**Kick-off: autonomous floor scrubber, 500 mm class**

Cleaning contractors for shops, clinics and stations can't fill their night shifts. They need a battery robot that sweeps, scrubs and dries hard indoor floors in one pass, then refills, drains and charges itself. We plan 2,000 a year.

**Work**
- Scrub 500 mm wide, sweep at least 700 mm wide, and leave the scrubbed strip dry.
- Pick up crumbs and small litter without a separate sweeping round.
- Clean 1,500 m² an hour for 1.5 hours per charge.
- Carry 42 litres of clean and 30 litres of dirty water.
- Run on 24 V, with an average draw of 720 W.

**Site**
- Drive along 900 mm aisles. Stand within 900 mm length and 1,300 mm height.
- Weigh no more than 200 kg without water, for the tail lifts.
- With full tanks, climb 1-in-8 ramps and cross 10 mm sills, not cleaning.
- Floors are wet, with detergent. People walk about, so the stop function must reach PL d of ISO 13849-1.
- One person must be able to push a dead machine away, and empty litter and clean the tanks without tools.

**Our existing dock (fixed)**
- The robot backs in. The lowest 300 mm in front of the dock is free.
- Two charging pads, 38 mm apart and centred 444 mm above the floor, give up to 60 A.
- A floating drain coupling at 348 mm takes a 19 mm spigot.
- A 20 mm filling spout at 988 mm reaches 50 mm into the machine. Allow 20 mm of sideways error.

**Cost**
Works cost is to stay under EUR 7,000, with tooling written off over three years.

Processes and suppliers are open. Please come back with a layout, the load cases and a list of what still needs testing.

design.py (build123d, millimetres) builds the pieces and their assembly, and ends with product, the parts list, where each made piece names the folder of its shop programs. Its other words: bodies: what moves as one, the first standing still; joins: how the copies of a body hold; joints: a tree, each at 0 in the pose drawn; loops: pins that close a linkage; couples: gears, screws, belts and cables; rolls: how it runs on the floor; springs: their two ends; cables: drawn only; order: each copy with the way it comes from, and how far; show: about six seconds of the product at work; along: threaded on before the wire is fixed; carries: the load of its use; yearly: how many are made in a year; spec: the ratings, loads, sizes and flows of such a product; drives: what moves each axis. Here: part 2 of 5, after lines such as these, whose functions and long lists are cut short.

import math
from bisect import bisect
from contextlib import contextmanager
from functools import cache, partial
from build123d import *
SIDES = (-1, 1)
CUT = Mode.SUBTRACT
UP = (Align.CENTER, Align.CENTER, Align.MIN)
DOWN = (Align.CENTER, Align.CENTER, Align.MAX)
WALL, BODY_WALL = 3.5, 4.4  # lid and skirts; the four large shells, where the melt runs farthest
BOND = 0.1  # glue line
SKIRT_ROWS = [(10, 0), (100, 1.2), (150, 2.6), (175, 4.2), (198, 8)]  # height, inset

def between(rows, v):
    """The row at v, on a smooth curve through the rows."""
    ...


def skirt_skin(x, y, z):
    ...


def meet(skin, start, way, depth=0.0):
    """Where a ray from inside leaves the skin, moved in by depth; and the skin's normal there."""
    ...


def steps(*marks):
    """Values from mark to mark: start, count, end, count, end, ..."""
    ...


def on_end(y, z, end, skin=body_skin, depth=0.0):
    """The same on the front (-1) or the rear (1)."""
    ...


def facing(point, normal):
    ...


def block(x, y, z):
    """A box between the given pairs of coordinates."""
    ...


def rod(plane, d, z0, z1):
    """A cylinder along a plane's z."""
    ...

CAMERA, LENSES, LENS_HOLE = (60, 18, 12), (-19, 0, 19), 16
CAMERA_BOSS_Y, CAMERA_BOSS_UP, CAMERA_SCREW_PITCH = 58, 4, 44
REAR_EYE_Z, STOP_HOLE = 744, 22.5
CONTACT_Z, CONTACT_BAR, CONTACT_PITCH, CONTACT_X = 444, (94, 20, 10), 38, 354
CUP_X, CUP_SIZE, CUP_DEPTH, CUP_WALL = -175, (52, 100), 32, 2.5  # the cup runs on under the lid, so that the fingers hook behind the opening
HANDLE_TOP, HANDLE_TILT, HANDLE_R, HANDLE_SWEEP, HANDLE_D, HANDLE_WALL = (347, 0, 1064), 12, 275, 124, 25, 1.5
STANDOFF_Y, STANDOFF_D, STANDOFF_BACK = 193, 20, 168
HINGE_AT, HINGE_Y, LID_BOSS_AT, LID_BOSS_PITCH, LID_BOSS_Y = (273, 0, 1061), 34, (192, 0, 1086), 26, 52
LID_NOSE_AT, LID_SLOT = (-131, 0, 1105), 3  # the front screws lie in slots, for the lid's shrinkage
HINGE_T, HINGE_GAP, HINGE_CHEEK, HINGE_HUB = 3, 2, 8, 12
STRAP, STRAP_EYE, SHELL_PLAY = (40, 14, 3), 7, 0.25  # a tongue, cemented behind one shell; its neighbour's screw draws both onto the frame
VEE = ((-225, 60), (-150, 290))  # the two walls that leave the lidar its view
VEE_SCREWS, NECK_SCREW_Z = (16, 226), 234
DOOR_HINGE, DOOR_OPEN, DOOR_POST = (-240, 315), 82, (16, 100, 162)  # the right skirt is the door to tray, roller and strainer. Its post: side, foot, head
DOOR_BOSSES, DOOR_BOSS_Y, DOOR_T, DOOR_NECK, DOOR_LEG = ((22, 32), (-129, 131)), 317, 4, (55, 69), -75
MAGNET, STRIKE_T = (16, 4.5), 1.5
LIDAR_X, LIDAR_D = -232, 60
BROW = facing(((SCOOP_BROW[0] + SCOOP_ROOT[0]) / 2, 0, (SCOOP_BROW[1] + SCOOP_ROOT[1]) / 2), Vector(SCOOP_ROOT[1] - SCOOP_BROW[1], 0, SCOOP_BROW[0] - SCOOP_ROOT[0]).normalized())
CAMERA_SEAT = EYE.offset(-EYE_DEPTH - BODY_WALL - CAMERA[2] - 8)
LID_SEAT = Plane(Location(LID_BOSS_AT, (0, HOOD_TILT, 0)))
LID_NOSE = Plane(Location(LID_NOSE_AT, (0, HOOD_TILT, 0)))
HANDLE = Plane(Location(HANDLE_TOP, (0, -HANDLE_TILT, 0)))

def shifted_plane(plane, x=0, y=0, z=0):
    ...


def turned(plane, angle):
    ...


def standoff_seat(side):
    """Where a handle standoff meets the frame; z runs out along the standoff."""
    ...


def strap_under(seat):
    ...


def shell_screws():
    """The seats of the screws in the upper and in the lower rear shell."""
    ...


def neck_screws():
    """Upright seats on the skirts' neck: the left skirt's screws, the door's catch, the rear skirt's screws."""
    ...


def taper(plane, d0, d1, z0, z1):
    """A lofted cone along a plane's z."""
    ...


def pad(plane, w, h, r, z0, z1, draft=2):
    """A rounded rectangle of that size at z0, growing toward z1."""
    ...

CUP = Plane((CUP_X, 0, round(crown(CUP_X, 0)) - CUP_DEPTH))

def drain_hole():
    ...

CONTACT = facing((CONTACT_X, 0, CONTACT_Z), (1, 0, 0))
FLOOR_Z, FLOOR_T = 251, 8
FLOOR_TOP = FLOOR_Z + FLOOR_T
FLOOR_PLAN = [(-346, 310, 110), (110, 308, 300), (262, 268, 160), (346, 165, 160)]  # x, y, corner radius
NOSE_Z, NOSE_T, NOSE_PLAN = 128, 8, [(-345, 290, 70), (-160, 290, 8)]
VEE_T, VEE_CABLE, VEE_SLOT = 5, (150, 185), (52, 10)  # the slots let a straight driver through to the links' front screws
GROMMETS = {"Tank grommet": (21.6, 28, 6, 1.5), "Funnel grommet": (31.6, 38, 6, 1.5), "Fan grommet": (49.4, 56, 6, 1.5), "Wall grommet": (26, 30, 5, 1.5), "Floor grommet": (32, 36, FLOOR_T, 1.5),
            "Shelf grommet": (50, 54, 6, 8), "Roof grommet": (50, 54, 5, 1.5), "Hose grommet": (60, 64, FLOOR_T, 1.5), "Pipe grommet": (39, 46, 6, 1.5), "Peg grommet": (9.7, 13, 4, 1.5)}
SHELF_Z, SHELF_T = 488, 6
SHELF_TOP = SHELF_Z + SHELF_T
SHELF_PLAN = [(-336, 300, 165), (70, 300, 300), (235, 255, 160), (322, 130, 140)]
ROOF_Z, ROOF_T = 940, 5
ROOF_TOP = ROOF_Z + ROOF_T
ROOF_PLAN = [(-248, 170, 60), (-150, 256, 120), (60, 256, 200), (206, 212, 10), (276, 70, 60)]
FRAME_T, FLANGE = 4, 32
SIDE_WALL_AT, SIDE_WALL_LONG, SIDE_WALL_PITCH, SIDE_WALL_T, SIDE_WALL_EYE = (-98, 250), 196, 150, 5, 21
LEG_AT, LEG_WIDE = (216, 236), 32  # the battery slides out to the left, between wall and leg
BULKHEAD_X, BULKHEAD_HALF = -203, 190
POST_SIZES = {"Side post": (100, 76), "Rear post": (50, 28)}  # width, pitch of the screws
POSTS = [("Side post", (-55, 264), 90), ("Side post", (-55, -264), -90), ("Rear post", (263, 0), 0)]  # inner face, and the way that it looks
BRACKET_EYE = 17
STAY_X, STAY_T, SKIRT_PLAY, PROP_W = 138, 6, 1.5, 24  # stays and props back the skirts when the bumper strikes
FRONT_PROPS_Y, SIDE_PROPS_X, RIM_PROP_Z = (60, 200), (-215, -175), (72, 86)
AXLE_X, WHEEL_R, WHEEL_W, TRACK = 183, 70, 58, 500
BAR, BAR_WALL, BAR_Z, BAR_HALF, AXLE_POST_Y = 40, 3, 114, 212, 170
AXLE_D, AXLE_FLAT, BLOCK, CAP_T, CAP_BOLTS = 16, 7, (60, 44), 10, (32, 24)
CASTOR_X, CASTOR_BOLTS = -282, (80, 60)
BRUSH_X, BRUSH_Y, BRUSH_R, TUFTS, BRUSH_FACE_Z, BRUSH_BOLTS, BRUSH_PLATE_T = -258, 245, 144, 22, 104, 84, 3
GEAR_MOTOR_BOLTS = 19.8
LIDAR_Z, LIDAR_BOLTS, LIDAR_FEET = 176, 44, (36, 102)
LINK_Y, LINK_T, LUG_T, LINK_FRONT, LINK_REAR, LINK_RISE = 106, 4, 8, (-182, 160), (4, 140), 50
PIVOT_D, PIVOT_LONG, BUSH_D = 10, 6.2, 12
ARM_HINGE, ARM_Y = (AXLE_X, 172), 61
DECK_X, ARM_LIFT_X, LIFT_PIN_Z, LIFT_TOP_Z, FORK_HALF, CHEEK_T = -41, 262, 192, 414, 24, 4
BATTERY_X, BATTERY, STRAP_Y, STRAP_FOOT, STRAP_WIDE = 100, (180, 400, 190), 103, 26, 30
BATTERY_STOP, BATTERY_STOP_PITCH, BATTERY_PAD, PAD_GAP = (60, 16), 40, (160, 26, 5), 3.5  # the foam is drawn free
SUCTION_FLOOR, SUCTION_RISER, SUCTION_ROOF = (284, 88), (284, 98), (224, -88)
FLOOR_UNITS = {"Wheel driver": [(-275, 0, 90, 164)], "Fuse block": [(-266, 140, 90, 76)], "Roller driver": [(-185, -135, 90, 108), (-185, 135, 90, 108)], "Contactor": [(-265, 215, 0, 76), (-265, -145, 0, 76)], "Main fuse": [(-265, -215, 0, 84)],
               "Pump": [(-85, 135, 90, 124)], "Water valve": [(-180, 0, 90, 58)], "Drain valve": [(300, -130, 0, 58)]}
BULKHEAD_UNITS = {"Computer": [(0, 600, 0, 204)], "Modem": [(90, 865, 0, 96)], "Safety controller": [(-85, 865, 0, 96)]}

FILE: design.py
SPEAKER = (130, 130, 90, 78)  # under the floor plate, where its sound gets out
STRAINER, STRAINER_BARBS = (68, 234, 0, 76), 32  # under the floor plate, behind the door
BOARDS = {"Control board": ((-85, 750), (160, 100)), "Power board": ((95, 750), (130, 100))}  # y, z; size
# each board's plugs and their poles: along its lower edge, along its upper edge
PLUGS = {"Control board": ({"left brush": 2, "drain valve": 2, "rear roller": 3, "deck lift": 5, "squeegee lift": 5, "wheel driver": 3, "battery": 3, "water valve": 2, "front roller": 3, "pump": 2, "right brush": 2},
                           {"left sonars": 3, "left drop sensor": 3, "light strip": 2, "fan": 2, "beacon": 2, "dirty level": 2, "clean level": 2, "computer": 3, "right drop sensor": 3, "right sonars": 3}),
         "Power board": ({"computer": 2, "modem": 2, "lidar": 2}, {"screen": 2, "safety": 3})}
PLUG_PITCH, PLUG_EDGE, PLUG_HIGH = 2.5, 8, 7  # JST XH; the sensors and the fan's signal take the smaller PH in the same spots
BOARD_T, BOARD_MARGIN, BOARD_CORNER, BOARD_LIFT = 1.6, 5, 3, 10
ISOLATOR = (-135, 130, 90, 78)
TANK_TOP, TANK_WALL, TANK_EDGE, TANK_DRAFT = 925, 6, 14, 1
TANK_FRONT, TANK_SIDE, TANK_SPLIT = -201, 260, -29  # the frame leaves 8 spare along and 10 across for the tanks' shrinkage
NECK_D, NECK_BORE, NECK_Z = 160, 136, 966  # an arm reaches the floor and the float
RIBS = [(-125, 33, 36), (-25, 22, 24), (105, 22, 24)]  # x, half width, depth: they keep the inner wall from caving in under suction, and the first holds the exhaust pipe
DIRTY_NECK, CLEAN_NECK, DIRTY_OUTLET, CLEAN_OUTLET = (40, -150), (20, 125), (150, -130), (-40, 190)
FAN_AT, FAN_BOLT_R, FAN_INLET, FUNNEL_AT, LEVEL_SWITCHES = (RIBS[0][0], -150), 82, 50, (200, 16), [(150, -85), (130, 80)]
EXHAUST_AT, EXHAUST_PIPE, MUFFLER_Z = (RIBS[0][0], TANK_SPLIT), (40, 2, 238, 947), 28  # pipes: outside, wall, foot, head
OVERFLOW_AT, OVERFLOW_PIPE = (212, 70), (25, 2, 238, 914)
TANK_BOSS, TANK_PLAY = (27, 32, 44, 8), 5  # M27x2, pilot, flange and its height
TANK_PADS = [(-150, 80), (-105, 195), (145, 140), (-75, -88), (-75, -208), (162, -140)]
TANK_PAD = (60, 50, 20)  # foam, drawn free; the roof plate squeezes it by a quarter
REST_FOOT, REST_PITCH, HANDLE_FEET_X, CAMERA_FEET, REAR_BRACKET_EYES = (-134, 16), 18, (140, 166), (-208, 40), (28, 782)


def both(points):
    """Half an outline from front to rear, closed by its mirror image."""
    return [(x, -y, *r) for x, y, *r in points] + points[::-1]


def outline(points, mode=Mode.ADD):
    """A polygon in the open sketch; a third number rounds that corner."""
    clockwise = sum(a[0] * b[1] - a[1] * b[0] for a, b in zip(points, points[1:] + points[:1])) < 0
    face = Face(Wire.make_polygon([p[:2] for p in (points[::-1] if clockwise else points)]))
    for x, y, *r in points:
        if r:
            face = face.fillet_2d(r[0], [min(face.vertices(), key=lambda v: math.dist((v.X, v.Y), (x, y)))])
    add(face, mode=mode)


def bores(d, points):
    with Locations(*points):
        Circle(d / 2, mode=CUT)


def windows(size, r, points):
    with Locations(*points):
        RectangleRounded(*size, r, mode=CUT)


def grid(pitch, at=(0, 0)):
    return [(at[0] + i * pitch[0] / 2, at[1] + k * pitch[1] / 2) for i in (SIDES if pitch[0] else [0]) for k in (SIDES if pitch[1] else [0])]


def mirrored(*points):
    return [(x, side * y) for x, y in points for side in SIDES]


def ring(r, count, start=0, at=(0, 0)):
    return [(at[0] + r * math.cos(math.radians(start + 360 * k / count)), at[1] + r * math.sin(math.radians(start + 360 * k / count))) for k in range(count)]


def ears(x, y, turn, pitch):
    return ring(pitch / 2, 2, turn, (x, y))


def drill(plane, d, points, deep=12):
    """Holes along a plane's z, that far to both sides."""
    add([rod(shifted_plane(plane, *p), d, -deep, deep) for p in points], mode=CUT)


def folded(line, t, plane=Plane.XZ):
    """The section of a bent sheet about its middle line; the inner radius is its thickness."""
    line, flanks = [Vector(*p) for p in line], []
    ways = [(b - a).normalized() for a, b in zip(line, line[1:])]
    for side in SIDES:
        normals = [Vector(-w.Y, w.X) * side for w in ways]
        knees = [(p + (m + n) * (t / 2 / (1 + m.dot(n))), t if w.dot(m) > 0 else 2 * t) for p, m, n, w in zip(line[1:], normals, normals[1:], ways[1:])]
        flanks.append([(line[0] + normals[0] * (t / 2), 0), *knees, (line[-1] + normals[-1] * (t / 2), 0)])
    with BuildSketch() as section:
        outline([(p.X, p.Y, r) if r else (p.X, p.Y) for p, r in flanks[0] + flanks[1][::-1]])
    return plane * section.sketch


def hat(top, high, foot, t):
    """Middle line of a hat section: width and height inside, and its feet."""
    x = top / 2 + t / 2
    return [(-x - foot, t / 2), (-x, t / 2), (-x, high + t / 2), (x, high + t / 2), (x, t / 2), (x + foot, t / 2)]


def post_holes(reach):
    return [hole for name, point, turn in POSTS for hole in ears(*ring(reach, 1, turn, point)[0], turn + 90, POST_SIZES[name][1])]


POST_FOOT_EYE, POST_HEAD_EYE = 23, -19
SHELF_SCREWS = [(x, y - SIDE_WALL_EYE) for x, y in (*grid((SIDE_WALL_PITCH, 0), SIDE_WALL_AT), LEG_AT)]
BULKHEAD_SCREWS = [(BULKHEAD_X - 21, y) for y in (-150, -75, 75, 150)]
BATTERY_SCREWS = [(BATTERY_X + k * (BATTERY[0] / 2 + 17), side * STRAP_Y) for k in SIDES for side in SIDES]
BATTERY_STOPS = mirrored((BATTERY_X, (BATTERY[1] + BATTERY_STOP[1] + 1) / 2))
STOP_SCREWS = [point for stop in BATTERY_STOPS for point in grid((BATTERY_STOP_PITCH, 0), stop)]
HANDLE_FEET = mirrored(*((x, STANDOFF_Y) for x in HANDLE_FEET_X))
CONTACT_FOOT = (300, 40)
FLOOR_WAYS = mirrored((-135, 210), (222, 140)) + [(-135, -82), (-135, 55)]
SHELF_WAYS = mirrored((-265, 60), (-230, 222))


def make_floor_plate():
    with BuildPart() as plate:
        with BuildSketch():
            outline(both(FLOOR_PLAN))
            windows((56, 44), 12, [(DECK_X, 0), (ARM_LIFT_X - 3, 0)])
            bores(GROMMETS["Hose grommet"][1], [SUCTION_FLOOR])
            bores(GROMMETS["Floor grommet"][1], FLOOR_WAYS)
            bores(4, [p for units in FLOOR_UNITS.values() for unit in units for p in ears(*unit)] + ears(*SPEAKER) + ears(*STRAINER))
            bores(20, grid((STRAINER_BARBS, 0), STRAINER[:2]))
            bores(GROMMETS["Pipe grommet"][1], [EXHAUST_AT])
            bores(OVERFLOW_PIPE[0] + 2 * TANK_PLAY, [OVERFLOW_AT])
            bores(5, STOP_SCREWS)
            bores(6, BATTERY_SCREWS)
        extrude(amount=FLOOR_T)
    return plate.part


def inside_skirt(x, y, z, way, back=0):
    """The point behind a skirt's wall that a prop reaches, to the nearest half millimetre."""
    point = meet(skirt_skin, (x, y, z), way, WALL + between(SKIRT_ROWS, z)[0] + SKIRT_PLAY + back)[0]
    return round(2 * point.X) / 2, round(2 * point.Y) / 2


def make_nose_plate():
    z, r = NOSE_Z + NOSE_T, PROP_W / 2
    props = [(inside_skirt(0, side * y, z, (-1, 0, 0), r), 0) for y in FRONT_PROPS_Y for side in SIDES]
    props += [(inside_skirt(x, 0, z, (0, side, 0), r), -90 * side) for x in SIDE_PROPS_X for side in SIDES]
    with BuildPart() as plate:
        with BuildSketch():
            outline(both(NOSE_PLAN))
            with Locations(*(Location(tip, turn) * Pos(PROP_W, 0) for tip, turn in props)):
                SlotCenterToCenter(2 * PROP_W, PROP_W)
            with Locations((DOOR_HINGE[0] + 4, DOOR_HINGE[1] - DOOR_POST[0] / 2)):
                RectangleRounded(32, 30, 3, align=(Align.CENTER, Align.MAX))
            bores(8, grid(CASTOR_BOLTS, (CASTOR_X, 0)))
            bores(42, mirrored((BRUSH_X, BRUSH_Y)))
            bores(5, [p for at in mirrored((BRUSH_X, BRUSH_Y)) for p in grid((BRUSH_BOLTS, 0), at)])
            bores(4.5, grid(LIDAR_FEET, (LIDAR_X, 0)))
        extrude(amount=NOSE_T)
    return plate.part


def make_rim_prop():
    """Hangs under the nose plate, and backs the skirt behind the contact edge."""
    low, high = RIM_PROP_Z
    with BuildPart() as prop:
        with BuildSketch():
            outline([(0.5, low, 3), (0.5, high, 3), (8, NOSE_Z), (40, NOSE_Z), (12, low, 3)])
        extrude(amount=STAY_T)
    return prop.part


MAGNET_SEAT = neck_screws()[1].offset(-WALL - 2 * BOND - STRIKE_T - MAGNET[1])


def make_door_post():
    side, foot, head = DOOR_POST
    with BuildPart() as post:
        Box(side, side, head - foot, align=UP)
        for face in (Plane.XY, flipped(Plane.XY.offset(head - foot))):
            add(rod(face, 8, 0, 12), mode=CUT)
            add(rod(face, 6.8, 0, 17), mode=CUT)
    return post.part


def make_door_arm():
    """A gooseneck: it carries the door out round the front skirt's edge, and stops against it."""
    (inner, outer), ((pitch, _), (x, _)), y = DOOR_NECK, DOOR_BOSSES, DOOR_BOSS_Y - DOOR_HINGE[1]
    wide = outer - inner
    with BuildPart() as arm:
        with BuildSketch():
            Circle(outer)
            Circle(inner, mode=CUT)
            outline([(0, 0), *(ring(120, 1, a)[0] for a in (DOOR_LEG, -5))], Mode.INTERSECT)
            with Locations(Rot(0, 0, DOOR_LEG) * Pos((inner + outer) / 4, 0)):
                SlotCenterToCenter((inner + outer) / 2, wide)
            outline([(inner + 1, y - wide), (inner + 1, y, 3), (x + pitch / 2 + 10 - DOOR_HINGE[0], y), (x + pitch / 2 + 10 - DOOR_HINGE[0], y - wide, 6)])
            Circle(11)
            Circle(BUSH_D / 2, mode=CUT)
        extrude(amount=DOOR_T)
    return arm.part


def make_door_plate():
    (pitch, _), (_, foot, head) = DOOR_BOSSES, DOOR_POST
    with BuildPart() as plate:
        with BuildSketch():
            Rectangle(pitch[0] + 20, head - foot + 2)
            bores(4.5, grid(pitch))
        extrude(amount=DOOR_T)
    return plate.part


def make_skirt_stay():
    """Drawn as seen from behind, on the right. It backs the seam between side and rear skirt."""
    low, high = 135, 160
    reach = inside_skirt(STAY_X + STAY_T / 2, 0, high, (0, 1, 0))[1]
    with BuildPart() as stay:
        with BuildSketch():
            outline([(232, FLOOR_Z), (276, FLOOR_Z), (276, 205, 10), (reach, high + 4, 6), (reach, low, 6), (290, low, 10), (232, 205, 10)])
        extrude(amount=STAY_T / 2, both=True)
    return stay.part


def make_vee_wall():
    long, high = math.dist(*VEE), FLOOR_Z - NOSE_Z - NOSE_T
    key_way = round(long * (LINK_FRONT[0] - VEE_T / 2 - VEE[0][0]) / (VEE[1][0] - VEE[0][0]))
    with BuildPart() as wall:
        with BuildSketch():
            Rectangle(long, high, align=Align.MIN)
            bores(4, [(along, NECK_SCREW_Z - NOSE_Z - NOSE_T) for along in VEE_SCREWS])
            bores(GROMMETS["Wall grommet"][1], [(VEE_CABLE[0], VEE_CABLE[1] - NOSE_Z - NOSE_T)])
            with Locations(*((key_way, LINK_FRONT[1] + rise - NOSE_Z - NOSE_T) for rise in (0, LINK_RISE))):
                SlotOverall(*VEE_SLOT, mode=CUT)
        extrude(amount=VEE_T)
    return wall.part


def lug(width, high, eyes, r):
    """An upright plate, tapped for pivot screws."""
    with BuildPart() as plate:
        with BuildSketch():
            outline([(-width / 2, 0), (width / 2, 0), (width / 2, high, *r), (-width / 2, high, *r)])
            bores(8, [(0, z) for z in eyes])
        extrude(amount=LUG_T)
    return plate.part


def make_link_hanger():
    base = NOSE_Z + NOSE_T
    return lug(32, FLOOR_Z - base, [LINK_FRONT[1] - base, LINK_FRONT[1] + LINK_RISE - base], [])


def make_arm_lug():
    eye = ARM_HINGE[1] - BAR_Z - BAR
    return lug(28, eye + 14, [eye], [10])


def box_tube(long):
    with BuildPart() as tube:
        with BuildSketch():
            RectangleRounded(BAR, BAR, 2 * BAR_WALL)
            RectangleRounded(BAR - 2 * BAR_WALL, BAR - 2 * BAR_WALL, BAR_WALL, mode=CUT)
        extrude(amount=long)
        drill(Plane.YZ.offset(BAR / 2), 5, [(0, long / 2)], 6)  # vent
    return tube.part


def make_crossbar():
    return box_tube(2 * BAR_HALF)


def make_axle_post():
    return box_tube(FLOOR_Z - BAR_Z - BAR)


BLOCK_GAP = 0.5  # the cap bears on the shaft's flat, not on the block
BLOCK_HIGH = BAR_Z - WHEEL_R + AXLE_FLAT - BLOCK_GAP


def make_axle_block():
    seat = AXLE_FLAT - BLOCK_GAP
    with BuildPart() as body:
        Box(*BLOCK, BLOCK_HIGH, align=DOWN)
        with BuildSketch(Plane.XZ):
            SlotCenterToCenter(2 * seat, AXLE_D, rotation=90)
        extrude(amount=BLOCK[1], both=True, mode=CUT)
        with Locations(*grid(CAP_BOLTS)):
            Cylinder(4, 16, align=DOWN, mode=CUT)
            Cylinder(3.4, 21, align=DOWN, mode=CUT)
    return body.part


def make_axle_cap():
    with BuildPart() as cap:
        with BuildSketch():
            RectangleRounded(BLOCK[0] + 4, BLOCK[1] + 6, 6)
            bores(9, grid(CAP_BOLTS))
        extrude(amount=CAP_T)
    return cap.part


def angle_bracket(d):
    """The eye's axis is z; the bracket lies behind z = 0, its foot toward -y."""
    t = FRAME_T
    with BuildPart() as bracket:
        extrude(folded([(max(10, d / 2 + 6), -t / 2), (t / 2 - BRACKET_EYE, -t / 2), (t / 2 - BRACKET_EYE, -22)], t, Plane.YZ), amount=11, both=True)
        fillet(bracket.edges().filter_by(Axis.Z).group_by(Axis.Y)[-1], 4)
        drill(Plane.XY, d, [(0, 0)], 6)
    return bracket.part


def make_skirt_bracket():
    return angle_bracket(4)


def make_shell_bracket():
    return angle_bracket(GROMMETS["Peg grommet"][1])


def make_actuator_cheek():
    high = LIFT_TOP_Z - FLOOR_TOP
    with BuildPart() as cheek:
        with BuildSketch():
            outline([(-36, 0), (36, 0), (15, high + 13, 10), (-15, high + 13, 10)])
            bores(6.3, [(0, high)])
            bores(30, [(0, 45)])
        extrude(amount=CHEEK_T)
    return cheek.part


def channel(high):
    """Middle line of a channel whose web ends at x = 0 and whose flanges point to -x."""
    t = FRAME_T
    return [(-FLANGE, t / 2), (-t / 2, t / 2), (-t / 2, high - t / 2), (-FLANGE, high - t / 2)]


def shelf_bearer(long, pitch):
    high, t = SHELF_Z - FLOOR_TOP, SIDE_WALL_T
    with BuildPart() as bearer:
        extrude(folded([(-t / 2, 0), (-t / 2, high - t / 2), (-FLANGE, high - t / 2)], t), amount=long / 2, both=True)
        drill(Plane.XY.offset(high), 5.5, grid((0, pitch), (-SIDE_WALL_EYE, 0)), 6)
    return bearer.part


def make_side_wall():
    with BuildPart() as wall:
        add(shelf_bearer(SIDE_WALL_LONG, SIDE_WALL_PITCH))
        with BuildSketch(Plane.YZ):
            with Locations((0, (SHELF_Z - FLOOR_TOP) / 2)):
                RectangleRounded(130, 150, 25)  # pump and water valve are reached through it
        extrude(amount=-SIDE_WALL_T, mode=CUT)
    return wall.part


def make_shelf_leg():
    return shelf_bearer(LEG_WIDE, 0)


def make_shelf():
    with BuildPart() as plate:
        with BuildSketch():
            outline(both(SHELF_PLAN))
            bores(6, BULKHEAD_SCREWS + post_holes(POST_FOOT_EYE))
            bores(5, mirrored(CONTACT_FOOT, *SHELF_SCREWS))
            bores(36 + 2 * TANK_PLAY, [CLEAN_OUTLET])
            windows((TANK_BOSS[2] + 36, TANK_BOSS[2] + 2 * TANK_PLAY), 20, [(DIRTY_OUTLET[0] + 13, DIRTY_OUTLET[1])])
            bores(OVERFLOW_PIPE[0] + 2 * TANK_PLAY, [OVERFLOW_AT])
            bores(GROMMETS["Pipe grommet"][1], [EXHAUST_AT])
            bores(GROMMETS["Shelf grommet"][1], [SUCTION_RISER, *SHELF_WAYS])
        extrude(amount=SHELF_T)
    return plate.part


def board_holes(size, at=(0, 0)):
    return grid((size[0] - 2 * BOARD_MARGIN, size[1] - 2 * BOARD_MARGIN), at)


def plug_spots(name):
    """The middle of each plug, from the board's middle. The link between the boards and the supplies lie on the short edges."""
    long, wide = BOARDS[name][1]
    found = {"link": ((long / 2 - 10) * (1 if name == "Power board" else -1), 0), **({"supply": (10 - long / 2, 0), "drive rail": (10 - long / 2, 22)} if name == "Power board" else {})}
    for row, side in zip(PLUGS[name], SIDES):
        x = long / 2 - 12
        gap = (2 * x - PLUG_PITCH * sum(row.values())) / len(row)
        for plug, poles in row.items():
            found[plug] = (x - (PLUG_PITCH * poles + gap) / 2, side * (wide / 2 - PLUG_EDGE))
            x -= PLUG_PITCH * poles + gap
    return found


def make_bulkhead():
    high, web = ROOF_Z - SHELF_TOP, Plane.YZ.offset(-FRAME_T / 2)
    with BuildPart() as wall:
        extrude(folded(channel(high), FRAME_T), amount=BULKHEAD_HALF, both=True)
        feet = [(x - BULKHEAD_X, y) for x, y in BULKHEAD_SCREWS]
        for z in (0, high):
            drill(Plane.XY.offset(z), 6.6, feet, 5)
        drill(web, 4, [(y, z - SHELF_TOP) for units in BULKHEAD_UNITS.values() for y, z in ears(*units[0])], 3)
        drill(web, 4.2, [(y, z - SHELF_TOP) for at, size in BOARDS.values() for y, z in board_holes(size, at)], 3)
    return wall.part


def frame_post(wide, pitch):
    high, t = ROOF_Z - SHELF_TOP, FRAME_T
    with BuildPart() as post:
        extrude(folded([(POST_FOOT_EYE + 10, t / 2), (t / 2, t / 2), (t / 2, high - t / 2), (POST_HEAD_EYE - 10, high - t / 2)], t), amount=wide / 2, both=True)
        drill(Plane.XY, 6.6, grid((0, pitch), (POST_FOOT_EYE, 0)), 6)
        drill(Plane.XY.offset(high), 6.6, grid((0, pitch), (POST_HEAD_EYE, 0)), 6)
    return post.part


def make_side_post():
    return frame_post(*POST_SIZES["Side post"])


def make_rear_post():
    with BuildPart() as post:
        add(frame_post(*POST_SIZES["Rear post"]))
        drill(Plane.YZ, 4, grid((REAR_BRACKET_EYES[0], 0), (0, REAR_BRACKET_EYES[1] - SHELF_TOP)), 6)
    return post.part


def make_roof_plate():
    with BuildPart() as plate:
        with BuildSketch():
            outline(both(ROOF_PLAN))
            bores(6.6, BULKHEAD_SCREWS + post_holes(POST_HEAD_EYE))
            bores(NECK_D + 20, [DIRTY_NECK, CLEAN_NECK])
            bores(FAN_INLET + 6, [FAN_AT])
            bores(26 + 2 * TANK_PLAY, LEVEL_SWITCHES)
            bores(50, [FUNNEL_AT, EXHAUST_AT])
            bores(GROMMETS["Roof grommet"][1], [SUCTION_ROOF])
            bores(5, ring(FAN_BOLT_R, 3, 60, FAN_AT) + grid((0, REST_PITCH), REST_FOOT) + HANDLE_FEET)
            bores(4, ears(*ISOLATOR) + mirrored(CAMERA_FEET))
        extrude(amount=ROOF_T)
    return plate.part


def make_seam_strap():
    with BuildPart() as strap:
        with BuildSketch():
            with Locations((STRAP[0] / 2 - STRAP_EYE, 0)):
                RectangleRounded(*STRAP[:2], 2)
            bores(5, [(0, 0)])
        extrude(amount=STRAP[2])
    return strap.part


def behind_strap(seat):
    """Where a seam screw enters the frame."""
    return strap_under(seat).offset(-STRAP[2] - SHELL_PLAY)


UPPER_SCREWS, LOWER_SCREWS = shell_screws()
CHEEK_OUTSIDE = HINGE_Y + HINGE_T + HINGE_GAP + HINGE_CHEEK
HORN_T, HORN_NOSE, HORN_TAP, STUD_D = 8, (14, 8), 8, 12  # the nose: long, half high
# each horn's screws, the left one first; the way that it stands, the level of its foot, and how far the foot lies behind the nose
HORNS = {"Belt horn": (UPPER_SCREWS[4:6], "z", SHELF_TOP, (10, 32)), "Flank horn": (LOWER_SCREWS[2:4], "z", SHELF_TOP, (16, 44)), "Quarter horn": (LOWER_SCREWS[4:6], "z", SHELF_TOP, (28, 58)),
         "Stern horn": (LOWER_SCREWS[6:], "z", SHELF_TOP, (24, 46)), "Hood horn": (UPPER_SCREWS[6:8], "z", ROOF_TOP, (12, 28)), "Cheek horn": (UPPER_SCREWS[8:], "y", CHEEK_OUTSIDE, (14, 38))}
STUDS = {"Short stud": UPPER_SCREWS[:2], "Long stud": UPPER_SCREWS[2:4]}


def horn_plane(name, seat):
    """Through the middle of a horn, from its nose: x runs out along the screw, y away from the foot."""
    nose = behind_strap(seat)
    up = Vector(0, 0, 1) if HORNS[name][1] == "z" else Vector(0, math.copysign(1, nose.origin.Y), 0)
    return Plane(nose.origin, nose.z_dir, nose.z_dir.cross(up)), up

def horn_eyes(name):
    """Its tapped holes, in the horn's own coordinates. The belt horn takes the screw below the seam too."""
    plane, _ = horn_plane(name, HORNS[name][0][-1])
    second = [plane.to_local_coords(behind_strap(LOWER_SCREWS[1]).origin)] if name == "Belt horn" else []
    return [(0, 0), *((round(p.X, 1), round(p.Y, 1)) for p in second)]


def make_horn(name):
    """A plate that stands on edge behind a shell, tapped in its nose."""
    seats, _, level, foot = HORNS[name]
    (plane, up), (long, half), eyes = horn_plane(name, seats[-1]), HORN_NOSE, horn_eyes(name)
    inward = (up * plane.x_dir.dot(up) - plane.x_dir).normalized()
    near, far = (plane.to_local_coords(plane.origin + inward * u + up * (level - plane.origin.dot(up))) for u in foot)
    chin = (eyes[-1][0], max(eyes[-1][1] - half, near.Y + 0.8))
    with BuildPart() as horn:
        with BuildSketch():
            outline([(0, half, 2), (-long, half, 4), (far.X, far.Y), (near.X, near.Y), chin])
        extrude(amount=HORN_T / 2, both=True)
        for eye in eyes:
            add(rod(Plane((*eye, 0), z_dir=(-1, 0, 0)), 4, -1, HORN_TAP), mode=CUT)
            add(rod(Plane((*eye, 0), z_dir=(-1, 0, 0)), 3.3, 0, HORN_TAP + 3), mode=CUT)
    return horn.part


def stud_plane(seat):
    """On a stud's face; it runs along -z to the side post."""
    nose = behind_strap(seat)
    return Plane(nose.origin, Vector(0, math.copysign(1, nose.origin.Y), 0).cross(nose.z_dir).cross(nose.z_dir), nose.z_dir)


def stud_size(name):
    """Its length and the angle of its mitre."""
    face = stud_plane(STUDS[name][1])
    return math.floor(10 * (face.origin.Y - POSTS[0][1][1] - FRAME_T) / face.z_dir.Y) / 10, round(face.z_dir.get_angle(Vector(0, 1, 0)), 1)


def make_stud(name):
    long, mitre = stud_size(name)
    with BuildPart() as stud:
        Cylinder(STUD_D / 2, long + 3, align=DOWN)
        split(bisect_by=Plane(Location((0, 0, -long), (0, -mitre, 0))))
        Cylinder(2, HORN_TAP if long > 2 * HORN_TAP else long + 3, align=DOWN, mode=CUT)
        Cylinder(1.65, HORN_TAP + 3, align=DOWN, mode=CUT)
    return stud.part


def make_battery_stop():
    with BuildPart() as stop:
        with BuildSketch():
            RectangleRounded(*BATTERY_STOP, 3)
            bores(5.5, grid((BATTERY_STOP_PITCH, 0)))
        extrude(amount=LUG_T)
    return stop.part


def foam_pad(long, wide, t):
    with BuildPart() as foam:
        with BuildSketch():
            RectangleRounded(long, wide, 4)
        extrude(amount=-t)
    return foam.part


def make_battery_pad():
    return foam_pad(*BATTERY_PAD)


STRAP_LINE = hat(BATTERY[0] + 1, BATTERY[2] + PAD_GAP, STRAP_FOOT, 2)


def make_battery_strap():
    with BuildPart() as strap:
        extrude(folded(STRAP_LINE, 2), amount=STRAP_WIDE / 2, both=True)
        drill(Plane.XY, 6.6, [(x - BATTERY_X, 0) for x, y in BATTERY_SCREWS[::2]], 4)
    return strap.part


def make_lidar_bracket():
    high = LIDAR_Z - NOSE_Z - NOSE_T - FRAME_T
    with BuildPart() as bracket:
        extrude(folded(hat(68, high, 21.5, FRAME_T), FRAME_T, Plane.YZ), amount=30, both=True)
        drill(Plane.XY, 4, grid(LIDAR_FEET), 5)
        drill(Plane.XY.offset(high), 4.5, grid((LIDAR_BOLTS, LIDAR_BOLTS)), 5)
    return bracket.part


def make_brush_bracket():
    high = NOSE_Z - BRUSH_FACE_Z
    with BuildPart() as bracket:
        extrude(folded(hat(52, high, 23, BRUSH_PLATE_T), BRUSH_PLATE_T), amount=23, both=True)
        drill(Plane.XY, 5.5, grid((BRUSH_BOLTS, 0)), 5)
        drill(Plane.XY.offset(high), 3.4, grid((GEAR_MOTOR_BOLTS, GEAR_MOTOR_BOLTS)), 5)
        drill(Plane.XY.offset(high), 22.2, [(0, 0)], 5)
    return bracket.part


HANDLE_T, HANDLE_HALF, HANDLE_TOE = 5, 14, HANDLE_FEET_X[0] - 12


def on_upright(ahead, z):
    """A point at that height over the roof, and that far ahead of a standoff's seat."""
    seat = standoff_seat(1).offset(-ahead)
    return seat.origin.X + (ROOF_TOP + z - seat.origin.Z) * seat.y_dir.X / seat.y_dir.Z, z


HANDLE_EYE_Z = standoff_seat(1).offset(-HANDLE_T / 2).origin.Z - ROOF_TOP


def make_handle_bracket():
    t = HANDLE_T
    x, z = on_upright(t / 2, HANDLE_EYE_Z)
    with BuildPart() as bracket:
        extrude(folded([(HANDLE_TOE, t / 2), on_upright(t / 2, t / 2), on_upright(t / 2, z + 14)], t), amount=HANDLE_HALF, both=True)
        drill(Plane.XY, 5.5, [(foot, 0) for foot in HANDLE_FEET_X], 7)
        drill(Plane((x, 0, z), z_dir=HANDLE.x_dir), 9, [(0, 0)], 4)
    return bracket.part


def make_handle_gusset():
    t, top = HANDLE_T, HANDLE_EYE_Z + 10
    with BuildPart() as gusset:
        with BuildSketch():
            outline([(HANDLE_TOE, t), on_upright(t + 8, t), on_upright(t, t + 8), on_upright(t, top), on_upright(t + 8, top), (HANDLE_TOE, t + 8)])
        extrude(amount=FRAME_T)
    return gusset.part


STANDOFF_RUN = STANDOFF_BACK - HANDLE_R + math.sqrt(HANDLE_R**2 - STANDOFF_Y**2)  # to the tube's axis
STANDOFF_SKEW = math.degrees(math.acos((STANDOFF_Y + STANDOFF_D / 2) / HANDLE_R))
STANDOFF_LONG, COPE_D = 80, HANDLE_D + 0.2


def make_handle_standoff():
    with BuildPart() as standoff:
        Cylinder(STANDOFF_D / 2, STANDOFF_LONG, align=UP)
        chamfer(standoff.edges().group_by(Axis.Z)[0], 0.5)
        Cylinder(4, 18, align=UP, mode=CUT)
        Cylinder(3.4, 23, align=UP, mode=CUT)
        add(rod(Plane(Location((0, 0, STANDOFF_RUN), (0, -STANDOFF_SKEW, 0))), COPE_D, -60, 60), mode=CUT)
    return standoff.part


CAP_PILOT = HANDLE_D / 2 - HANDLE_WALL - 0.3
CAP_SECTION = [(0, -5), (CAP_PILOT - 0.5, -5), (CAP_PILOT, -4.5), (CAP_PILOT, 0), (HANDLE_D / 2, 0), (HANDLE_D / 2, 9, 8), (0, 9)]


def make_handle_cap():
    return revolved(CAP_SECTION)


BROW_SEAT = BROW.offset(-BODY_WALL - CAMERA[2] - 4)


def make_camera_bracket():
    t = 2
    slope, upright = BROW_SEAT.offset(-t / 2), CAMERA_SEAT.offset(-t / 2)
    foot = slope.origin - slope.y_dir * ((slope.origin.Z - ROOF_TOP - t / 2) / slope.y_dir.Z)
    line = [Vector(CAMERA_FEET[0] + 12, 0, foot.Z), foot, slope.from_local_coords((0, 17, 0)), upright.from_local_coords((0, -15, 0)), upright.from_local_coords((0, 14, 0))]
    with BuildPart() as bracket:
        extrude(folded([(p.X, p.Z) for p in line], t), amount=CAMERA_BOSS_Y + 9, both=True)
        drill(Plane.XY.offset(foot.Z), 4.5, mirrored(CAMERA_FEET), 2)
        for seat in (slope, upright):
            drill(seat, 3.4, grid((CAMERA_SCREW_PITCH, 0)), 2)
        drill(upright, 4.5, grid((2 * CAMERA_BOSS_Y, 0), (0, CAMERA_BOSS_UP)), 2)
    return bracket.part


REAR_CAMERA_SEAT, REAR_BRACKET_T = on_end(0, REAR_EYE_Z, 1).offset(-BODY_WALL - CAMERA[2] - 2), 3


def make_rear_camera_bracket():
    t, seat, x = REAR_BRACKET_T, REAR_CAMERA_SEAT.offset(-REAR_BRACKET_T / 2), POSTS[2][1][0] + FRAME_T + REAR_BRACKET_T / 2
    knee, toe = (seat.from_local_coords((0, v, 0)) for v in (20, -9))
    with BuildPart() as bracket:
        extrude(folded([(x, REAR_BRACKET_EYES[1] + 9), (x, knee.Z), (knee.X, knee.Z), (toe.X, toe.Z)], t), amount=CAMERA[0] / 2, both=True)
        drill(seat, 3.4, grid((CAMERA_SCREW_PITCH, 0)), t)
        drill(Plane.YZ.offset(x), 4.5, grid((REAR_BRACKET_EYES[0], 0), (0, REAR_BRACKET_EYES[1])), t)
    return bracket.part


LID_OPEN, NECK_ARC, ARM_HALF, ARM_ROOT = 90, (41, 59), 9, 255  # open, the lid leans on its stops past centre
LID_STOP_R, LID_STOP_D = 26, 8.5  # the head of an M5 screw
LID_STOP = ring(LID_STOP_R, 1, ARM_ROOT - LID_OPEN - math.degrees(math.asin((ARM_HALF + LID_STOP_D / 2) / LID_STOP_R)), (HINGE_AT[0], HINGE_AT[2]))[0]
DISC_SPRING = (8.2, 16, 0.9, 0.2)  # bore, outside, thickness, and what is left of its cone of 0.35: two rim to rim press with 600 N, 5 N m for both hinges


def hinge_arm(side):
    """A gooseneck that swings out under the hood's rim, and runs on under the screen to carry the lid's front."""
    t, (x, _, z), (inner, outer) = HINGE_T, HINGE_AT, NECK_ARC
    web = Plane((0, side * (HINGE_Y + t / 2), 0), (1, 0, 0), (0, -1, 0))
    line = [(side * (HINGE_Y + t / 2), -24), (side * (HINGE_Y + t / 2), -t / 2), (side * (LID_BOSS_Y + 8), -t / 2)]
    spot = lambda seat, u, w: (seat.from_local_coords((u, 0, w)).X, seat.from_local_coords((u, 0, w)).Z)
    with BuildPart() as arm:
        for seat, half in ((LID_SEAT, 22), (LID_NOSE, 10)):
            extrude(folded(line, t, Plane(seat.location * Plane.YZ.location)), amount=half, both=True)
        with BuildSketch(web):
            with Locations((x, z)):
                Circle(outer)
                Circle(inner, mode=CUT)
            outline([(x, z), *(ring(120, 1, a, (x, z))[0] for a in (163, 210, ARM_ROOT))], Mode.INTERSECT)
            with Locations(Location((x, z), ARM_ROOT) * Pos((inner + outer) / 4, 0)):
                SlotCenterToCenter((inner + outer) / 2, 2 * ARM_HALF)
            outline([spot(LID_SEAT, -22, -24), ring(outer - 2, 1, 205, (x, z))[0], ring(inner + 2, 1, 163, (x, z))[0], spot(LID_SEAT, 22, -9)])
            outline([spot(LID_SEAT, -22, -24), spot(LID_SEAT, -22, -9), spot(LID_NOSE, 10, -12), spot(LID_NOSE, 10, -24)])
            with Locations((x, z)):
                Circle(HINGE_HUB)
                Circle(4.1, mode=CUT)
        extrude(amount=t / 2, both=True)
        drill(LID_SEAT, 4.5, grid((LID_BOSS_PITCH, 0), (0, side * LID_BOSS_Y)), 5)
        with BuildSketch(LID_NOSE):
            with Locations((0, side * LID_BOSS_Y)):
                SlotCenterToCenter(LID_SLOT, 4.5)
        extrude(amount=5, both=True, mode=CUT)
    return arm.part


def make_left_hinge_arm():
    return hinge_arm(-1)


def make_right_hinge_arm():
    return hinge_arm(1)


def make_hinge_cheek():
    x, _, z = HINGE_AT
    with BuildPart() as cheek:
        with BuildSketch():
            outline([(x - 48, ROOF_TOP), (x - 4, ROOF_TOP), (x + HINGE_HUB, z - 30, 20), (x + HINGE_HUB, z + 8, 11), (LID_STOP[0] - 7, LID_STOP[1] + 12, 6)])
            bores(8, [(x, z)])
            bores(5, [LID_STOP])
        extrude(amount=HINGE_CHEEK)
    return cheek.part


REST_Z = CUP.origin.Z - 3


def make_lid_rest():
    t, high, x = FRAME_T, REST_Z - ROOF_TOP, REST_FOOT[0] - 18
    with BuildPart() as rest:
        extrude(folded([(REST_FOOT[0] + 10, t / 2), (x, t / 2), (x, high - t / 2), (CUP_X - 10, high - t / 2)], t), amount=16, both=True)
        drill(Plane.XY, 5.5, grid((0, REST_PITCH), (REST_FOOT[0], 0)), 5)
    return rest.part


CONTACT_BACK, CONTACT_FIXING, CONTACT_SCREW_PITCH = -16, 124, 56
CONTACT_WALL, CONTACT_SIDE = 3, 2.5  # the thinner sides leave the washers a flat seat
CONTACT_SLEEVE = (5.3, 12, 3)  # lug, sleeve and bar are clamped metal on metal


def make_contact_bracket():
    t, x = FRAME_T, CONTACT_X + CONTACT_BACK - FRAME_T / 2
    with BuildPart() as bracket:
        extrude(folded([(CONTACT_FOOT[0] - 11, SHELF_Z - t / 2), (x, SHELF_Z - t / 2), (x, CONTACT_Z - 36)], t), amount=CONTACT_FIXING / 2 + 10, both=True)
        drill(Plane.XY.offset(SHELF_Z), 5.5, mirrored(CONTACT_FOOT), 5)
        with BuildSketch(CONTACT.offset(CONTACT_BACK)):
            RectangleRounded(92, 56, 6)
        extrude(amount=-t, mode=CUT)
        drill(CONTACT.offset(CONTACT_BACK), 4, grid((CONTACT_FIXING, 0)), 5)
    return bracket.part


def contact_screws():
    return grid((CONTACT_SCREW_PITCH, CONTACT_PITCH))


def contact_form(wall):
    side = min(wall, CONTACT_SIDE)
    return pad(CONTACT.offset(-wall), 99 - 2 * side, 61 - 2 * side, 4.5 - side, 0, CONTACT_BACK + (wall - 1 if wall else 0), 1)


def make_contact_block():
    with BuildPart() as body:
        add(contact_form(0))
        with BuildSketch(CONTACT.offset(CONTACT_BACK)):
            RectangleRounded(CONTACT_FIXING + 14, 24, 6)
            bores(4.5, grid((CONTACT_FIXING, 0)))
        extrude(amount=CONTACT_WALL)
        add(contact_form(CONTACT_WALL), mode=CUT)
        floor, lugs = (body.edges().filter_by(lambda e: abs((e @ 0.5).X - CONTACT_X - x) < 0.01) for x in (-CONTACT_WALL, CONTACT_BACK + CONTACT_WALL))
        fillet(floor + lugs.sort_by_distance(CONTACT.origin)[:2], CONTACT_WALL / 2)
        drill(CONTACT, CONTACT_SLEEVE[1] + 0.2, contact_screws(), 5)
    return body.part


def make_charging_contact():
    long, wide, thick = CONTACT_BAR
    with BuildPart() as bar:
        Box(long, wide, thick, align=UP)
        with Locations(*grid((CONTACT_SCREW_PITCH, 0))):
            Cylinder(2.5, 7.5, align=UP, mode=CUT)
            Cylinder(2.1, 8.8, align=UP, mode=CUT)
    return bar.part


def port_section():
    return [(7.5, -24), (9, -24), (10, -23), (10, 0), (12, 0), (12, 3), (9.5, 3), (9.5, 19), (8.5, 20), (7.5, 20)]  # M20x1.5 behind the flange


def make_water_port():
    return revolved(port_section())


# ---------------------------------------------------------------- Tanks and water
def tank_form(side, rear, corner, neck, wall):
    """Drawn from the shelf; side is the flank that it lies against."""
    inner, outer, high = TANK_SPLIT + side * (1 + wall), side * (TANK_SIDE - wall), TANK_TOP - SHELF_TOP
    ribs = []
    for x, half, deep in RIBS:
        slope = math.atan2(deep, half)
        half += wall * math.tan(slope / 2)
        ribs += [(x - half, inner, 24 - wall), (x, inner + side * half * math.tan(slope), 12 + wall), (x + half, inner, 24 - wall)]
    with BuildPart() as tank:
        with BuildSketch(Plane.XY.offset(wall)):
            outline([(TANK_FRONT + wall, inner, 28 - wall), *ribs, (rear - wall, inner, 32 - wall), (rear - wall, outer, corner - wall), (TANK_FRONT + wall, outer, 70 - wall)])
        extrude(amount=high - 2 * wall, taper=TANK_DRAFT)
        fillet(tank.edges().group_by(Axis.Z)[0] + tank.edges().group_by(Axis.Z)[-1], TANK_EDGE - wall)
        with Locations((*neck, high - wall)):
            Cylinder(NECK_D / 2 - wall, NECK_Z - TANK_TOP, align=UP)
        rims = tank.edges().filter_by(GeomType.CIRCLE).filter_by(lambda e: abs(e.radius - NECK_D / 2 + wall) < 0.01 and e.is_closed).sort_by(Axis.Z)
        fillet(rims[-1], 9 - wall)
        fillet(rims[0], 6 + wall)
    return tank.part


DIRTY_TANK, CLEAN_TANK = (-1, 208, 170, DIRTY_NECK), (1, 257, 240, CLEAN_NECK)  # 30 litres to the brim, and 42 to the overflow


def tank_holes(side):
    """Plane and diameter of each hole, drawn from the shelf."""
    top = lambda at: Plane((*at, TANK_TOP - SHELF_TOP))
    bottom = lambda at: Plane((*at, 0), (1, 0, 0), (0, 0, -1))
    lined = GROMMETS["Tank grommet"][1]
    if side > 0:
        return [(top(FUNNEL_AT), GROMMETS["Funnel grommet"][1]), (top(LEVEL_SWITCHES[1]), lined), (bottom(CLEAN_OUTLET), 10), (bottom(OVERFLOW_AT), OVERFLOW_PIPE[0])]
    mouth = drain_hole()[0].origin
    return [(top(FAN_AT), GROMMETS["Fan grommet"][1]), (top(LEVEL_SWITCHES[0]), lined), (bottom(DIRTY_OUTLET), TANK_BOSS[1]), (facing((mouth.X, -TANK_SIDE, mouth.Z - SHELF_TOP), (0, -1, 0)), TANK_BOSS[1])]


def tank(side, rear, corner, neck):
    outer, inner = (tank_form(side, rear, corner, neck, wall) for wall in (0, TANK_WALL))
    with BuildPart() as body:
        add(outer)
        add(inner, mode=CUT)
        drill(Plane((*neck, NECK_Z - SHELF_TOP)), NECK_BORE, [(0, 0)], 8)
        for seat, d in tank_holes(side):
            drill(seat, d, [(0, 0)], 9)
    return body.part


def make_dirty_tank():
    return tank(*DIRTY_TANK)


def make_clean_tank():
    return tank(*CLEAN_TANK)


SPIGOT_SECTION = [(3.5, 0), (18, 0), (18, 5), (5.3, 5), (5.3, 22), (6, 22), (4.8, 30), (3.5, 30)]  # barbed, for hose of 10 mm bore


def make_tank_spigot():
    return revolved(SPIGOT_SECTION)


def plastic_pipe(d, wall, foot, head):
    return washer(d - 2 * wall, d, head - foot)


def make_overflow_pipe():
    return plastic_pipe(*OVERFLOW_PIPE)


def make_exhaust_pipe():
    return plastic_pipe(*EXHAUST_PIPE)


def make_tank_pad():
    return foam_pad(*TANK_PAD)


COVER_WALL, COVER_SKIRT, COVER_BORE, COVER_PLAY, BASKET_WALL, BASKET_DEEP = 3.5, 19, 32, 4.1, 2, 100
GASKET_T, GASKET_DOWN = 6, 18  # a foam ring in the cover's skirt grips the neck and seals on it; it is drawn free
FAN_NOSE = TANK_TOP - 14  # the fan's inlet slides in a grommet, whatever the tank's height


def cover_section():
    r, w, b = NECK_D / 2 + COVER_PLAY, COVER_WALL, COVER_BORE / 2
    return [(b, 0), (r, 0, w / 2), (r + 0.2, -COVER_SKIRT), (r + w + 0.3, -COVER_SKIRT), (r + w, w, 1.5 * w), (b + w, w, w / 2), (b + w - 0.2, 14), (b + 0.1, 14)]


def revolved(section):
    with BuildPart() as body:
        with BuildSketch(Plane.XZ):
            outline(section)
        revolve(axis=Axis.Z)
    return body.part


def make_tank_cover():
    return revolved(cover_section())


def washer(bore, d, t):
    with BuildPart() as ring_:
        with BuildSketch():
            Circle(d / 2)
            Circle(bore / 2, mode=CUT)
        extrude(amount=t)
    return ring_.part


def make_cover_gasket():
    d = NECK_D + 2 * COVER_PLAY + 0.2
    return washer(d - 2 * GASKET_T - 0.2, d, GASKET_T)


def basket_slots():
    return [block((x - 1.5, x + 1.5), (-y, y), (-BASKET_DEEP - 1, -BASKET_DEEP + BASKET_WALL + 1)) for x in steps(-48, 16, 48) for y in [round(math.sqrt((NECK_BORE / 2 - 10) ** 2 - x * x)) - 2]]


def basket_section():
    r, w = NECK_BORE / 2 - 0.5, BASKET_WALL
    return [(0, -BASKET_DEEP), (r - 4, -BASKET_DEEP, 3), (r, 0), (NECK_D / 2 - 2, 0), (NECK_D / 2 - 2, w), (r - w, w), (r - 4 - w, w - BASKET_DEEP, 1), (0, w - BASKET_DEEP)]


def make_debris_basket():
    with BuildPart() as basket:
        add(revolved(basket_section()))
        add(basket_slots(), mode=CUT)
    return basket.part


FUNNEL_REACH, FUNNEL_FLOOR, FUNNEL_HIGH, SPOUT_LONG = 92, 26, 50, 8


def funnel_form(wall):
    """A trough under the slit flap, with its spout; drawn from the tank's top."""
    floor = Plane((FUNNEL_REACH / 2 - 11, -FUNNEL_AT[1], FUNNEL_FLOOR + wall))
    with BuildPart() as funnel:
        add(pad(floor, FUNNEL_REACH + 20 - 2 * wall, 72 - 2 * wall, 8 - wall, 0, FUNNEL_HIGH - FUNNEL_FLOOR, 2))
        add(taper(Plane.XY, 32.1 - 2 * wall, 32.8 - 2 * wall, -SPOUT_LONG - wall, FUNNEL_FLOOR + 1 + wall))
    return funnel.part


def make_fill_funnel():
    outer, inner = funnel_form(0), funnel_form(2)
    with BuildPart() as funnel:
        add(outer)
        add(inner, mode=CUT)
    return funnel.part


# ---------------------------------------------------------------- Roller deck
ROLLER_R, ROLLER_LONG, ROLLER_OFF, DECK_HALF, END_T, DECK_TOP, DECK_T = 45, 500, 47, 254, 4, 97, 3
DECK_FRONT, DECK_REAR, DECK_LIFT, DECK_DROP, DECK_FOOT = -138, 109, 40, 12, 14  # it drops as the bristles bend and wear; no hard part lies below its foot
BELT_PITCH, BELT_TEETH, BELT_W, SMALL_TEETH, LARGE_TEETH = 5, 67, 15, 14, 32
BELT_RUN, BELT_SETTING = 109, 6  # between the pulleys' axes; the motor slides in slots to tension the belt
MOTOR_Z = ROLLER_R + math.sqrt(BELT_RUN**2 - ROLLER_OFF**2)
BELT_TURN = math.degrees(math.atan2(MOTOR_Z - ROLLER_R, -ROLLER_OFF))
MOTOR_BOLTS, HOUSING_BOLTS = 34, 34
HOUSING_FLANGE, HOUSING_D, HOUSING_IN, HOUSING_OUT = 57, 40, 26, 5
BEARING = (15, 28, 7)  # 6902
DOG_AF, DOG_LONG, DOG_COLLAR = 24, 22, 2
PULLEY_AT, PULLEY_LONG, PULLEY_HUB, PULLEY_RIM = 7, 28, 8, 1.5
KEY = (5, 5, 18)
COVER_R, COVER_RUN, COVER_DEEP, COVER_EARS = 31, 110, 40, [(28, 40), (120, 40)]
DOOR_SCREWS = [(-36, 60), (6, 60)]  # from the roller's axis, on the left
TRAY_X, TRAY_Z, TRAY_LIP, TRAY_WALL = (57, 105), (18, 92), 68, 2  # 1.5 litres to the rim
TRAY_KNOB, TRAY_GRIP = (82, 104), (70, 20)  # x, z; height and size of the finger hole
SPRAY_X, SPRAY_D, SPRAY_JET, SPRAY_INLET_Y, SPRAY_HOLES = -108, 12, 1, 55, steps(-210, 7, 210)
SPRING_SEAT_Z, PLUNGER_LONG, SEAT_T, CLEVIS_T, PLUNGER_WAY = 120, 50, 4, 4, 18
GUIDE_HOLE, GUIDE_FLANGE, GUIDE_STEM = 13, 2, (20, 22)
CLEVIS_Z = SPRING_SEAT_Z - SEAT_T + PLUNGER_LONG
SPRING_LONG = CLEVIS_Z - SPRING_SEAT_Z - GUIDE_FLANGE
PRESS_SPRING = (28, 3, 4, 46)  # outside, wire, coils, free length: 13 N/mm, 26 N as fitted, 310 N when the clevis meets the guide


def end_face(side, x, z):
    """On the outside of an end plate; z points out, and the right side is the left one turned round."""
    return Plane((DECK_X - side * x, side * (DECK_HALF + END_T), z), (-side, 0, 0), (0, side, 0))


def belt_plane(side):
    """At the driven roller; x points to its motor."""
    return turned(end_face(side, ROLLER_OFF, ROLLER_R), BELT_TURN)


def make_deck_hood():
    t = DECK_T
    with BuildPart() as hood:
        extrude(folded([(DECK_FRONT + t / 2, 44), (DECK_FRONT + t / 2, DECK_TOP - t / 2), (DECK_REAR - t / 2, DECK_TOP - t / 2), (DECK_REAR - t / 2, 74)], t), amount=DECK_HALF, both=True)
        drill(Plane.XY.offset(DECK_TOP), 6, [(SPRAY_X, y) for y in SPRAY_HOLES], 4)
        drill(Plane.XY.offset(DECK_TOP), PLUNGER_WAY, [(DECK_X, 0)], 4)
    return hood.part


def end_plate(side):
    """Drawn as seen from outside, about the middle of the deck."""
    front, rear = DECK_FRONT - DECK_X - 4, DECK_REAR - DECK_X
    shape = [(front, 116, 4), (front, 46, 10), (front + 32, DECK_FOOT, 10), (rear, DECK_FOOT, 6), (rear, 116, 4), (84, 116, 10), (50, MOTOR_Z + 34, 16), (-50, MOTOR_Z + 34, 16), (-84, 116, 10)]
    ear_points = [belt_plane(-1).from_local_coords((u, -v, 0)) for u, v in COVER_EARS]
    with BuildPart() as plate:
        with BuildSketch():
            outline([(-side * x, *rest) for x, *rest in shape])
            with Locations((-ROLLER_OFF, ROLLER_R)):
                Circle(ROLLER_R + 1.5, mode=CUT)
                with Locations((-12 * (side < 0), -20)):
                    Rectangle(2 * ROLLER_R + 3 + 24 * (side < 0), 40 + 36 * (side < 0), mode=CUT)
            bores(HOUSING_D + 0.2, [(ROLLER_OFF, ROLLER_R)])
            for d, points in ((22.2, [(0, MOTOR_Z)]), (4.5, grid((MOTOR_BOLTS, MOTOR_BOLTS), (0, MOTOR_Z)))):
                with Locations(*points):
                    SlotCenterToCenter(BELT_SETTING, d, rotation=BELT_TURN, mode=CUT)
            bores(10, [(side * (DECK_X - LINK_REAR[0]), LINK_REAR[1])])  # for the key of the lower link's screw
            bores(4, grid((HOUSING_BOLTS, HOUSING_BOLTS), (ROLLER_OFF, ROLLER_R)) + [(p.X - DECK_X, p.Z) for p in ear_points])
            bores(6.6, [(x - ROLLER_OFF, z + ROLLER_R) for x, z in DOOR_SCREWS])
            if side > 0:
                windows((TRAY_X[1] - TRAY_X[0] - 1, TRAY_Z[1] - TRAY_Z[0] + 0.6), 1, [(DECK_X - sum(TRAY_X) / 2, sum(TRAY_Z) / 2 + 0.3)])
                bores(6.6, [(DECK_X - TRAY_KNOB[0], TRAY_KNOB[1])])
        extrude(amount=-END_T)
    return plate.part


def make_left_end_plate():
    return end_plate(-1)


def make_right_end_plate():
    return end_plate(1)


def make_idler_door():
    with BuildPart() as door:
        with BuildSketch():
            outline([(-48, 70, 5), (-48, 0, 10), (-22, DECK_FOOT - ROLLER_R, 10), (44, DECK_FOOT - ROLLER_R, 8), (44, 8, 10), (16, 70, 5)])
            bores(HOUSING_D + 0.2, [(0, 0)])
            bores(4, grid((HOUSING_BOLTS, HOUSING_BOLTS)))
            bores(6.6, DOOR_SCREWS)
        extrude(amount=END_T)
    return door.part


def housing_section():
    r, flange, seat, wide = HOUSING_D / 2, HOUSING_FLANGE / 2, BEARING[1] / 2, BEARING[2]
    a, b = -HOUSING_IN, HOUSING_OUT
    return [(seat + 0.4, a), (r - 0.8, a), (r, a + 0.8), (r, 0), (flange, 0), (flange, b - 0.5), (flange - 0.5, b), (seat + 0.4, b), (seat, b - 0.4), (seat, b - wide), (seat - 1.5, b - wide), (seat - 1.5, a + wide), (seat, a + wide), (seat, a + 0.4)]


def make_bearing_housing():
    with BuildPart() as housing:
        add(revolved(housing_section()))
        drill(Plane.XY, 4.5, grid((HOUSING_BOLTS, HOUSING_BOLTS)), 6)
    return housing.part


CLIP_AT, CLIP_GROOVE, CLIP_D, CLIP_T = HOUSING_OUT + 0.15, 12, 23, 1.3  # DIN 6799


def shaft_section(tip):
    r, a = BEARING[0] / 2, -HOUSING_IN
    dog = a - DOG_COLLAR
    return [(0, dog - DOG_LONG), (DOG_AF / 2 - 1, dog - DOG_LONG), (DOG_AF / 2 + 2, dog - DOG_LONG + 3), (DOG_AF / 2 + 2, dog), (r + 1.5, dog), (r + 1.5, a), (r, a), (r, CLIP_AT), (CLIP_GROOVE / 2, CLIP_AT),
            (CLIP_GROOVE / 2, CLIP_AT + CLIP_T + 0.05), (r, CLIP_AT + CLIP_T + 0.05), (r, tip - 0.5), (r - 0.5, tip), (0, tip)]


KEY_Z = PULLEY_AT + PULLEY_LONG / 2 - 2


def roller_shaft(tip, keyed):
    with BuildPart() as shaft:
        add(revolved(shaft_section(tip)))
        with BuildSketch():
            RegularPolygon(DOG_AF / 2, 6, major_radius=False, rotation=30)
        extrude(amount=80, both=True, mode=Mode.INTERSECT)
        if keyed:
            with BuildSketch(Plane.YZ.offset(BEARING[0] / 2 - 3)):
                with Locations((0, KEY_Z)):
                    SlotOverall(KEY[2], KEY[0], rotation=90)
            extrude(amount=5, mode=CUT)
    return shaft.part


def make_drive_shaft():
    return roller_shaft(PULLEY_AT + PULLEY_LONG, True)


def make_idler_shaft():
    return roller_shaft(CLIP_AT + 5, False)


def cover_form(wall):
    with BuildPart() as form:
        with BuildSketch(Plane.XY.offset(-wall)):
            with Locations((COVER_RUN / 2, 0)):
                SlotCenterToCenter(COVER_RUN, 2 * (COVER_R - wall))
        extrude(amount=COVER_DEEP, taper=1)
        fillet(form.edges().group_by(Axis.Z)[-1], 3 - wall)
    return form.part


def make_belt_cover():
    outer, inner = cover_form(0), cover_form(2)
    with BuildPart() as cover:
        add(outer)
        with BuildSketch():
            with Locations(*((u, -v + 6) for u, v in COVER_EARS)):
                SlotCenterToCenter(12, 12, rotation=90)
            bores(4.5, [(u, -v) for u, v in COVER_EARS])
        extrude(amount=3)
        add(inner, mode=CUT)
    return cover.part


def make_tray_rail():
    t, (x0, x1) = 1.5, TRAY_X
    with BuildPart() as rail:
        extrude(folded([(x0 - 0.2, TRAY_Z[0] + 10), (x0 - 0.2, TRAY_Z[0] - t / 2), (x1 + 0.2, TRAY_Z[0] - t / 2), (x1 + 0.2, TRAY_Z[0] + 10)], t), amount=DECK_HALF, both=True)
    return rail.part


def tray_form(wall):
    (x0, x1), (z0, z1) = TRAY_X, TRAY_Z
    floor = Plane(((x0 + x1) / 2, END_T / 2 + 0.25, z0 + wall))
    with BuildPart() as form:
        with BuildSketch(floor):
            RectangleRounded(x1 - x0 - 3.4 - 2 * wall, 2 * DECK_HALF + END_T - 2 - 2 * wall, 4 - wall)
        extrude(amount=z1 - z0, taper=-0.6)
        fillet(form.edges().group_by(Axis.Z)[0], 3 - wall)
    return form.part


def tray_mouth():
    return pad(Plane((TRAY_X[0] + 2, 0, TRAY_LIP)), 8, 2 * DECK_HALF - 18, 1, 0, TRAY_Z[1] + 2 - TRAY_LIP)


def tray_holes():
    return [rod(Plane((sum(TRAY_X) / 2 + k * 9, y, TRAY_Z[0])), 4, -1, TRAY_WALL + 1) for k in SIDES for y in steps(-225, 10, 225)]


def tray_grip():
    return facing((sum(TRAY_X) / 2, DECK_HALF + END_T, TRAY_GRIP[0]), (0, 1, 0)), TRAY_GRIP[1], 5


def tray_moulding():
    outer, inner = tray_form(0), tray_form(TRAY_WALL)
    with BuildPart() as tray:
        add(outer)
        add([inner, tray_mouth(), *tray_holes()], mode=CUT)
    return tray.part


def make_litter_tray():
    moulding, (seat, d, deep) = tray_moulding(), tray_grip()
    with BuildPart() as tray:
        add(moulding)
        add(rod(seat, d, -deep, 1), mode=CUT)
    return tray.part


def make_spray_bar():
    with BuildPart() as bar:
        Cylinder(SPRAY_D / 2, 2 * DECK_HALF)
        Cylinder(SPRAY_D / 2 - 1, 2 * DECK_HALF, mode=CUT)
        drill(Plane.XZ.offset(SPRAY_D / 2), SPRAY_JET, [(0, y) for y in SPRAY_HOLES], 2)
        drill(Plane.XZ.offset(-SPRAY_D / 2), 6.1, [(0, -SPRAY_INLET_Y)], 4)
    return bar.part


INLET_SECTION = [(2, -2.5), (3, -2.5), (3, 0), (5.2, 0), (5.2, 13), (5.8, 13), (4.6, 20), (2, 20)]  # barbed, for hose of 10 mm bore


def make_spray_inlet():
    return revolved(INLET_SECTION)


def make_deck_lug():
    eye = LINK_REAR[1] - DECK_TOP
    return lug(28, eye + LINK_RISE + 14, [eye, eye + LINK_RISE], [10])


def link_plane(side, rise):
    """On a link's inner face at its front eye; x runs to the rear eye."""
    (x0, z0), (x1, z1) = LINK_FRONT, LINK_REAR
    return Plane((x0, side * (LINK_Y + 1), z0 + rise), (x1 - x0, 0, z1 - z0), (0, side, 0))


LINK_LONG = math.dist(LINK_FRONT, LINK_REAR)


def make_lift_link():
    with BuildPart() as link:
        with BuildSketch():
            with Locations((LINK_LONG / 2, 0)):
                SlotCenterToCenter(LINK_LONG, 24)
            bores(BUSH_D, [(0, 0), (LINK_LONG, 0)])
        extrude(amount=LINK_T)
    return link.part


def make_spring_bridge():
    t, high = SEAT_T, SPRING_SEAT_Z - DECK_TOP
    with BuildPart() as bridge:
        extrude(folded([(-30, 0), (-30, high - t / 2), (30, high - t / 2), (30, 0)], t), amount=24, both=True)
        drill(Plane.XY.offset(high), GUIDE_HOLE, [(0, 0)], 6)
    return bridge.part
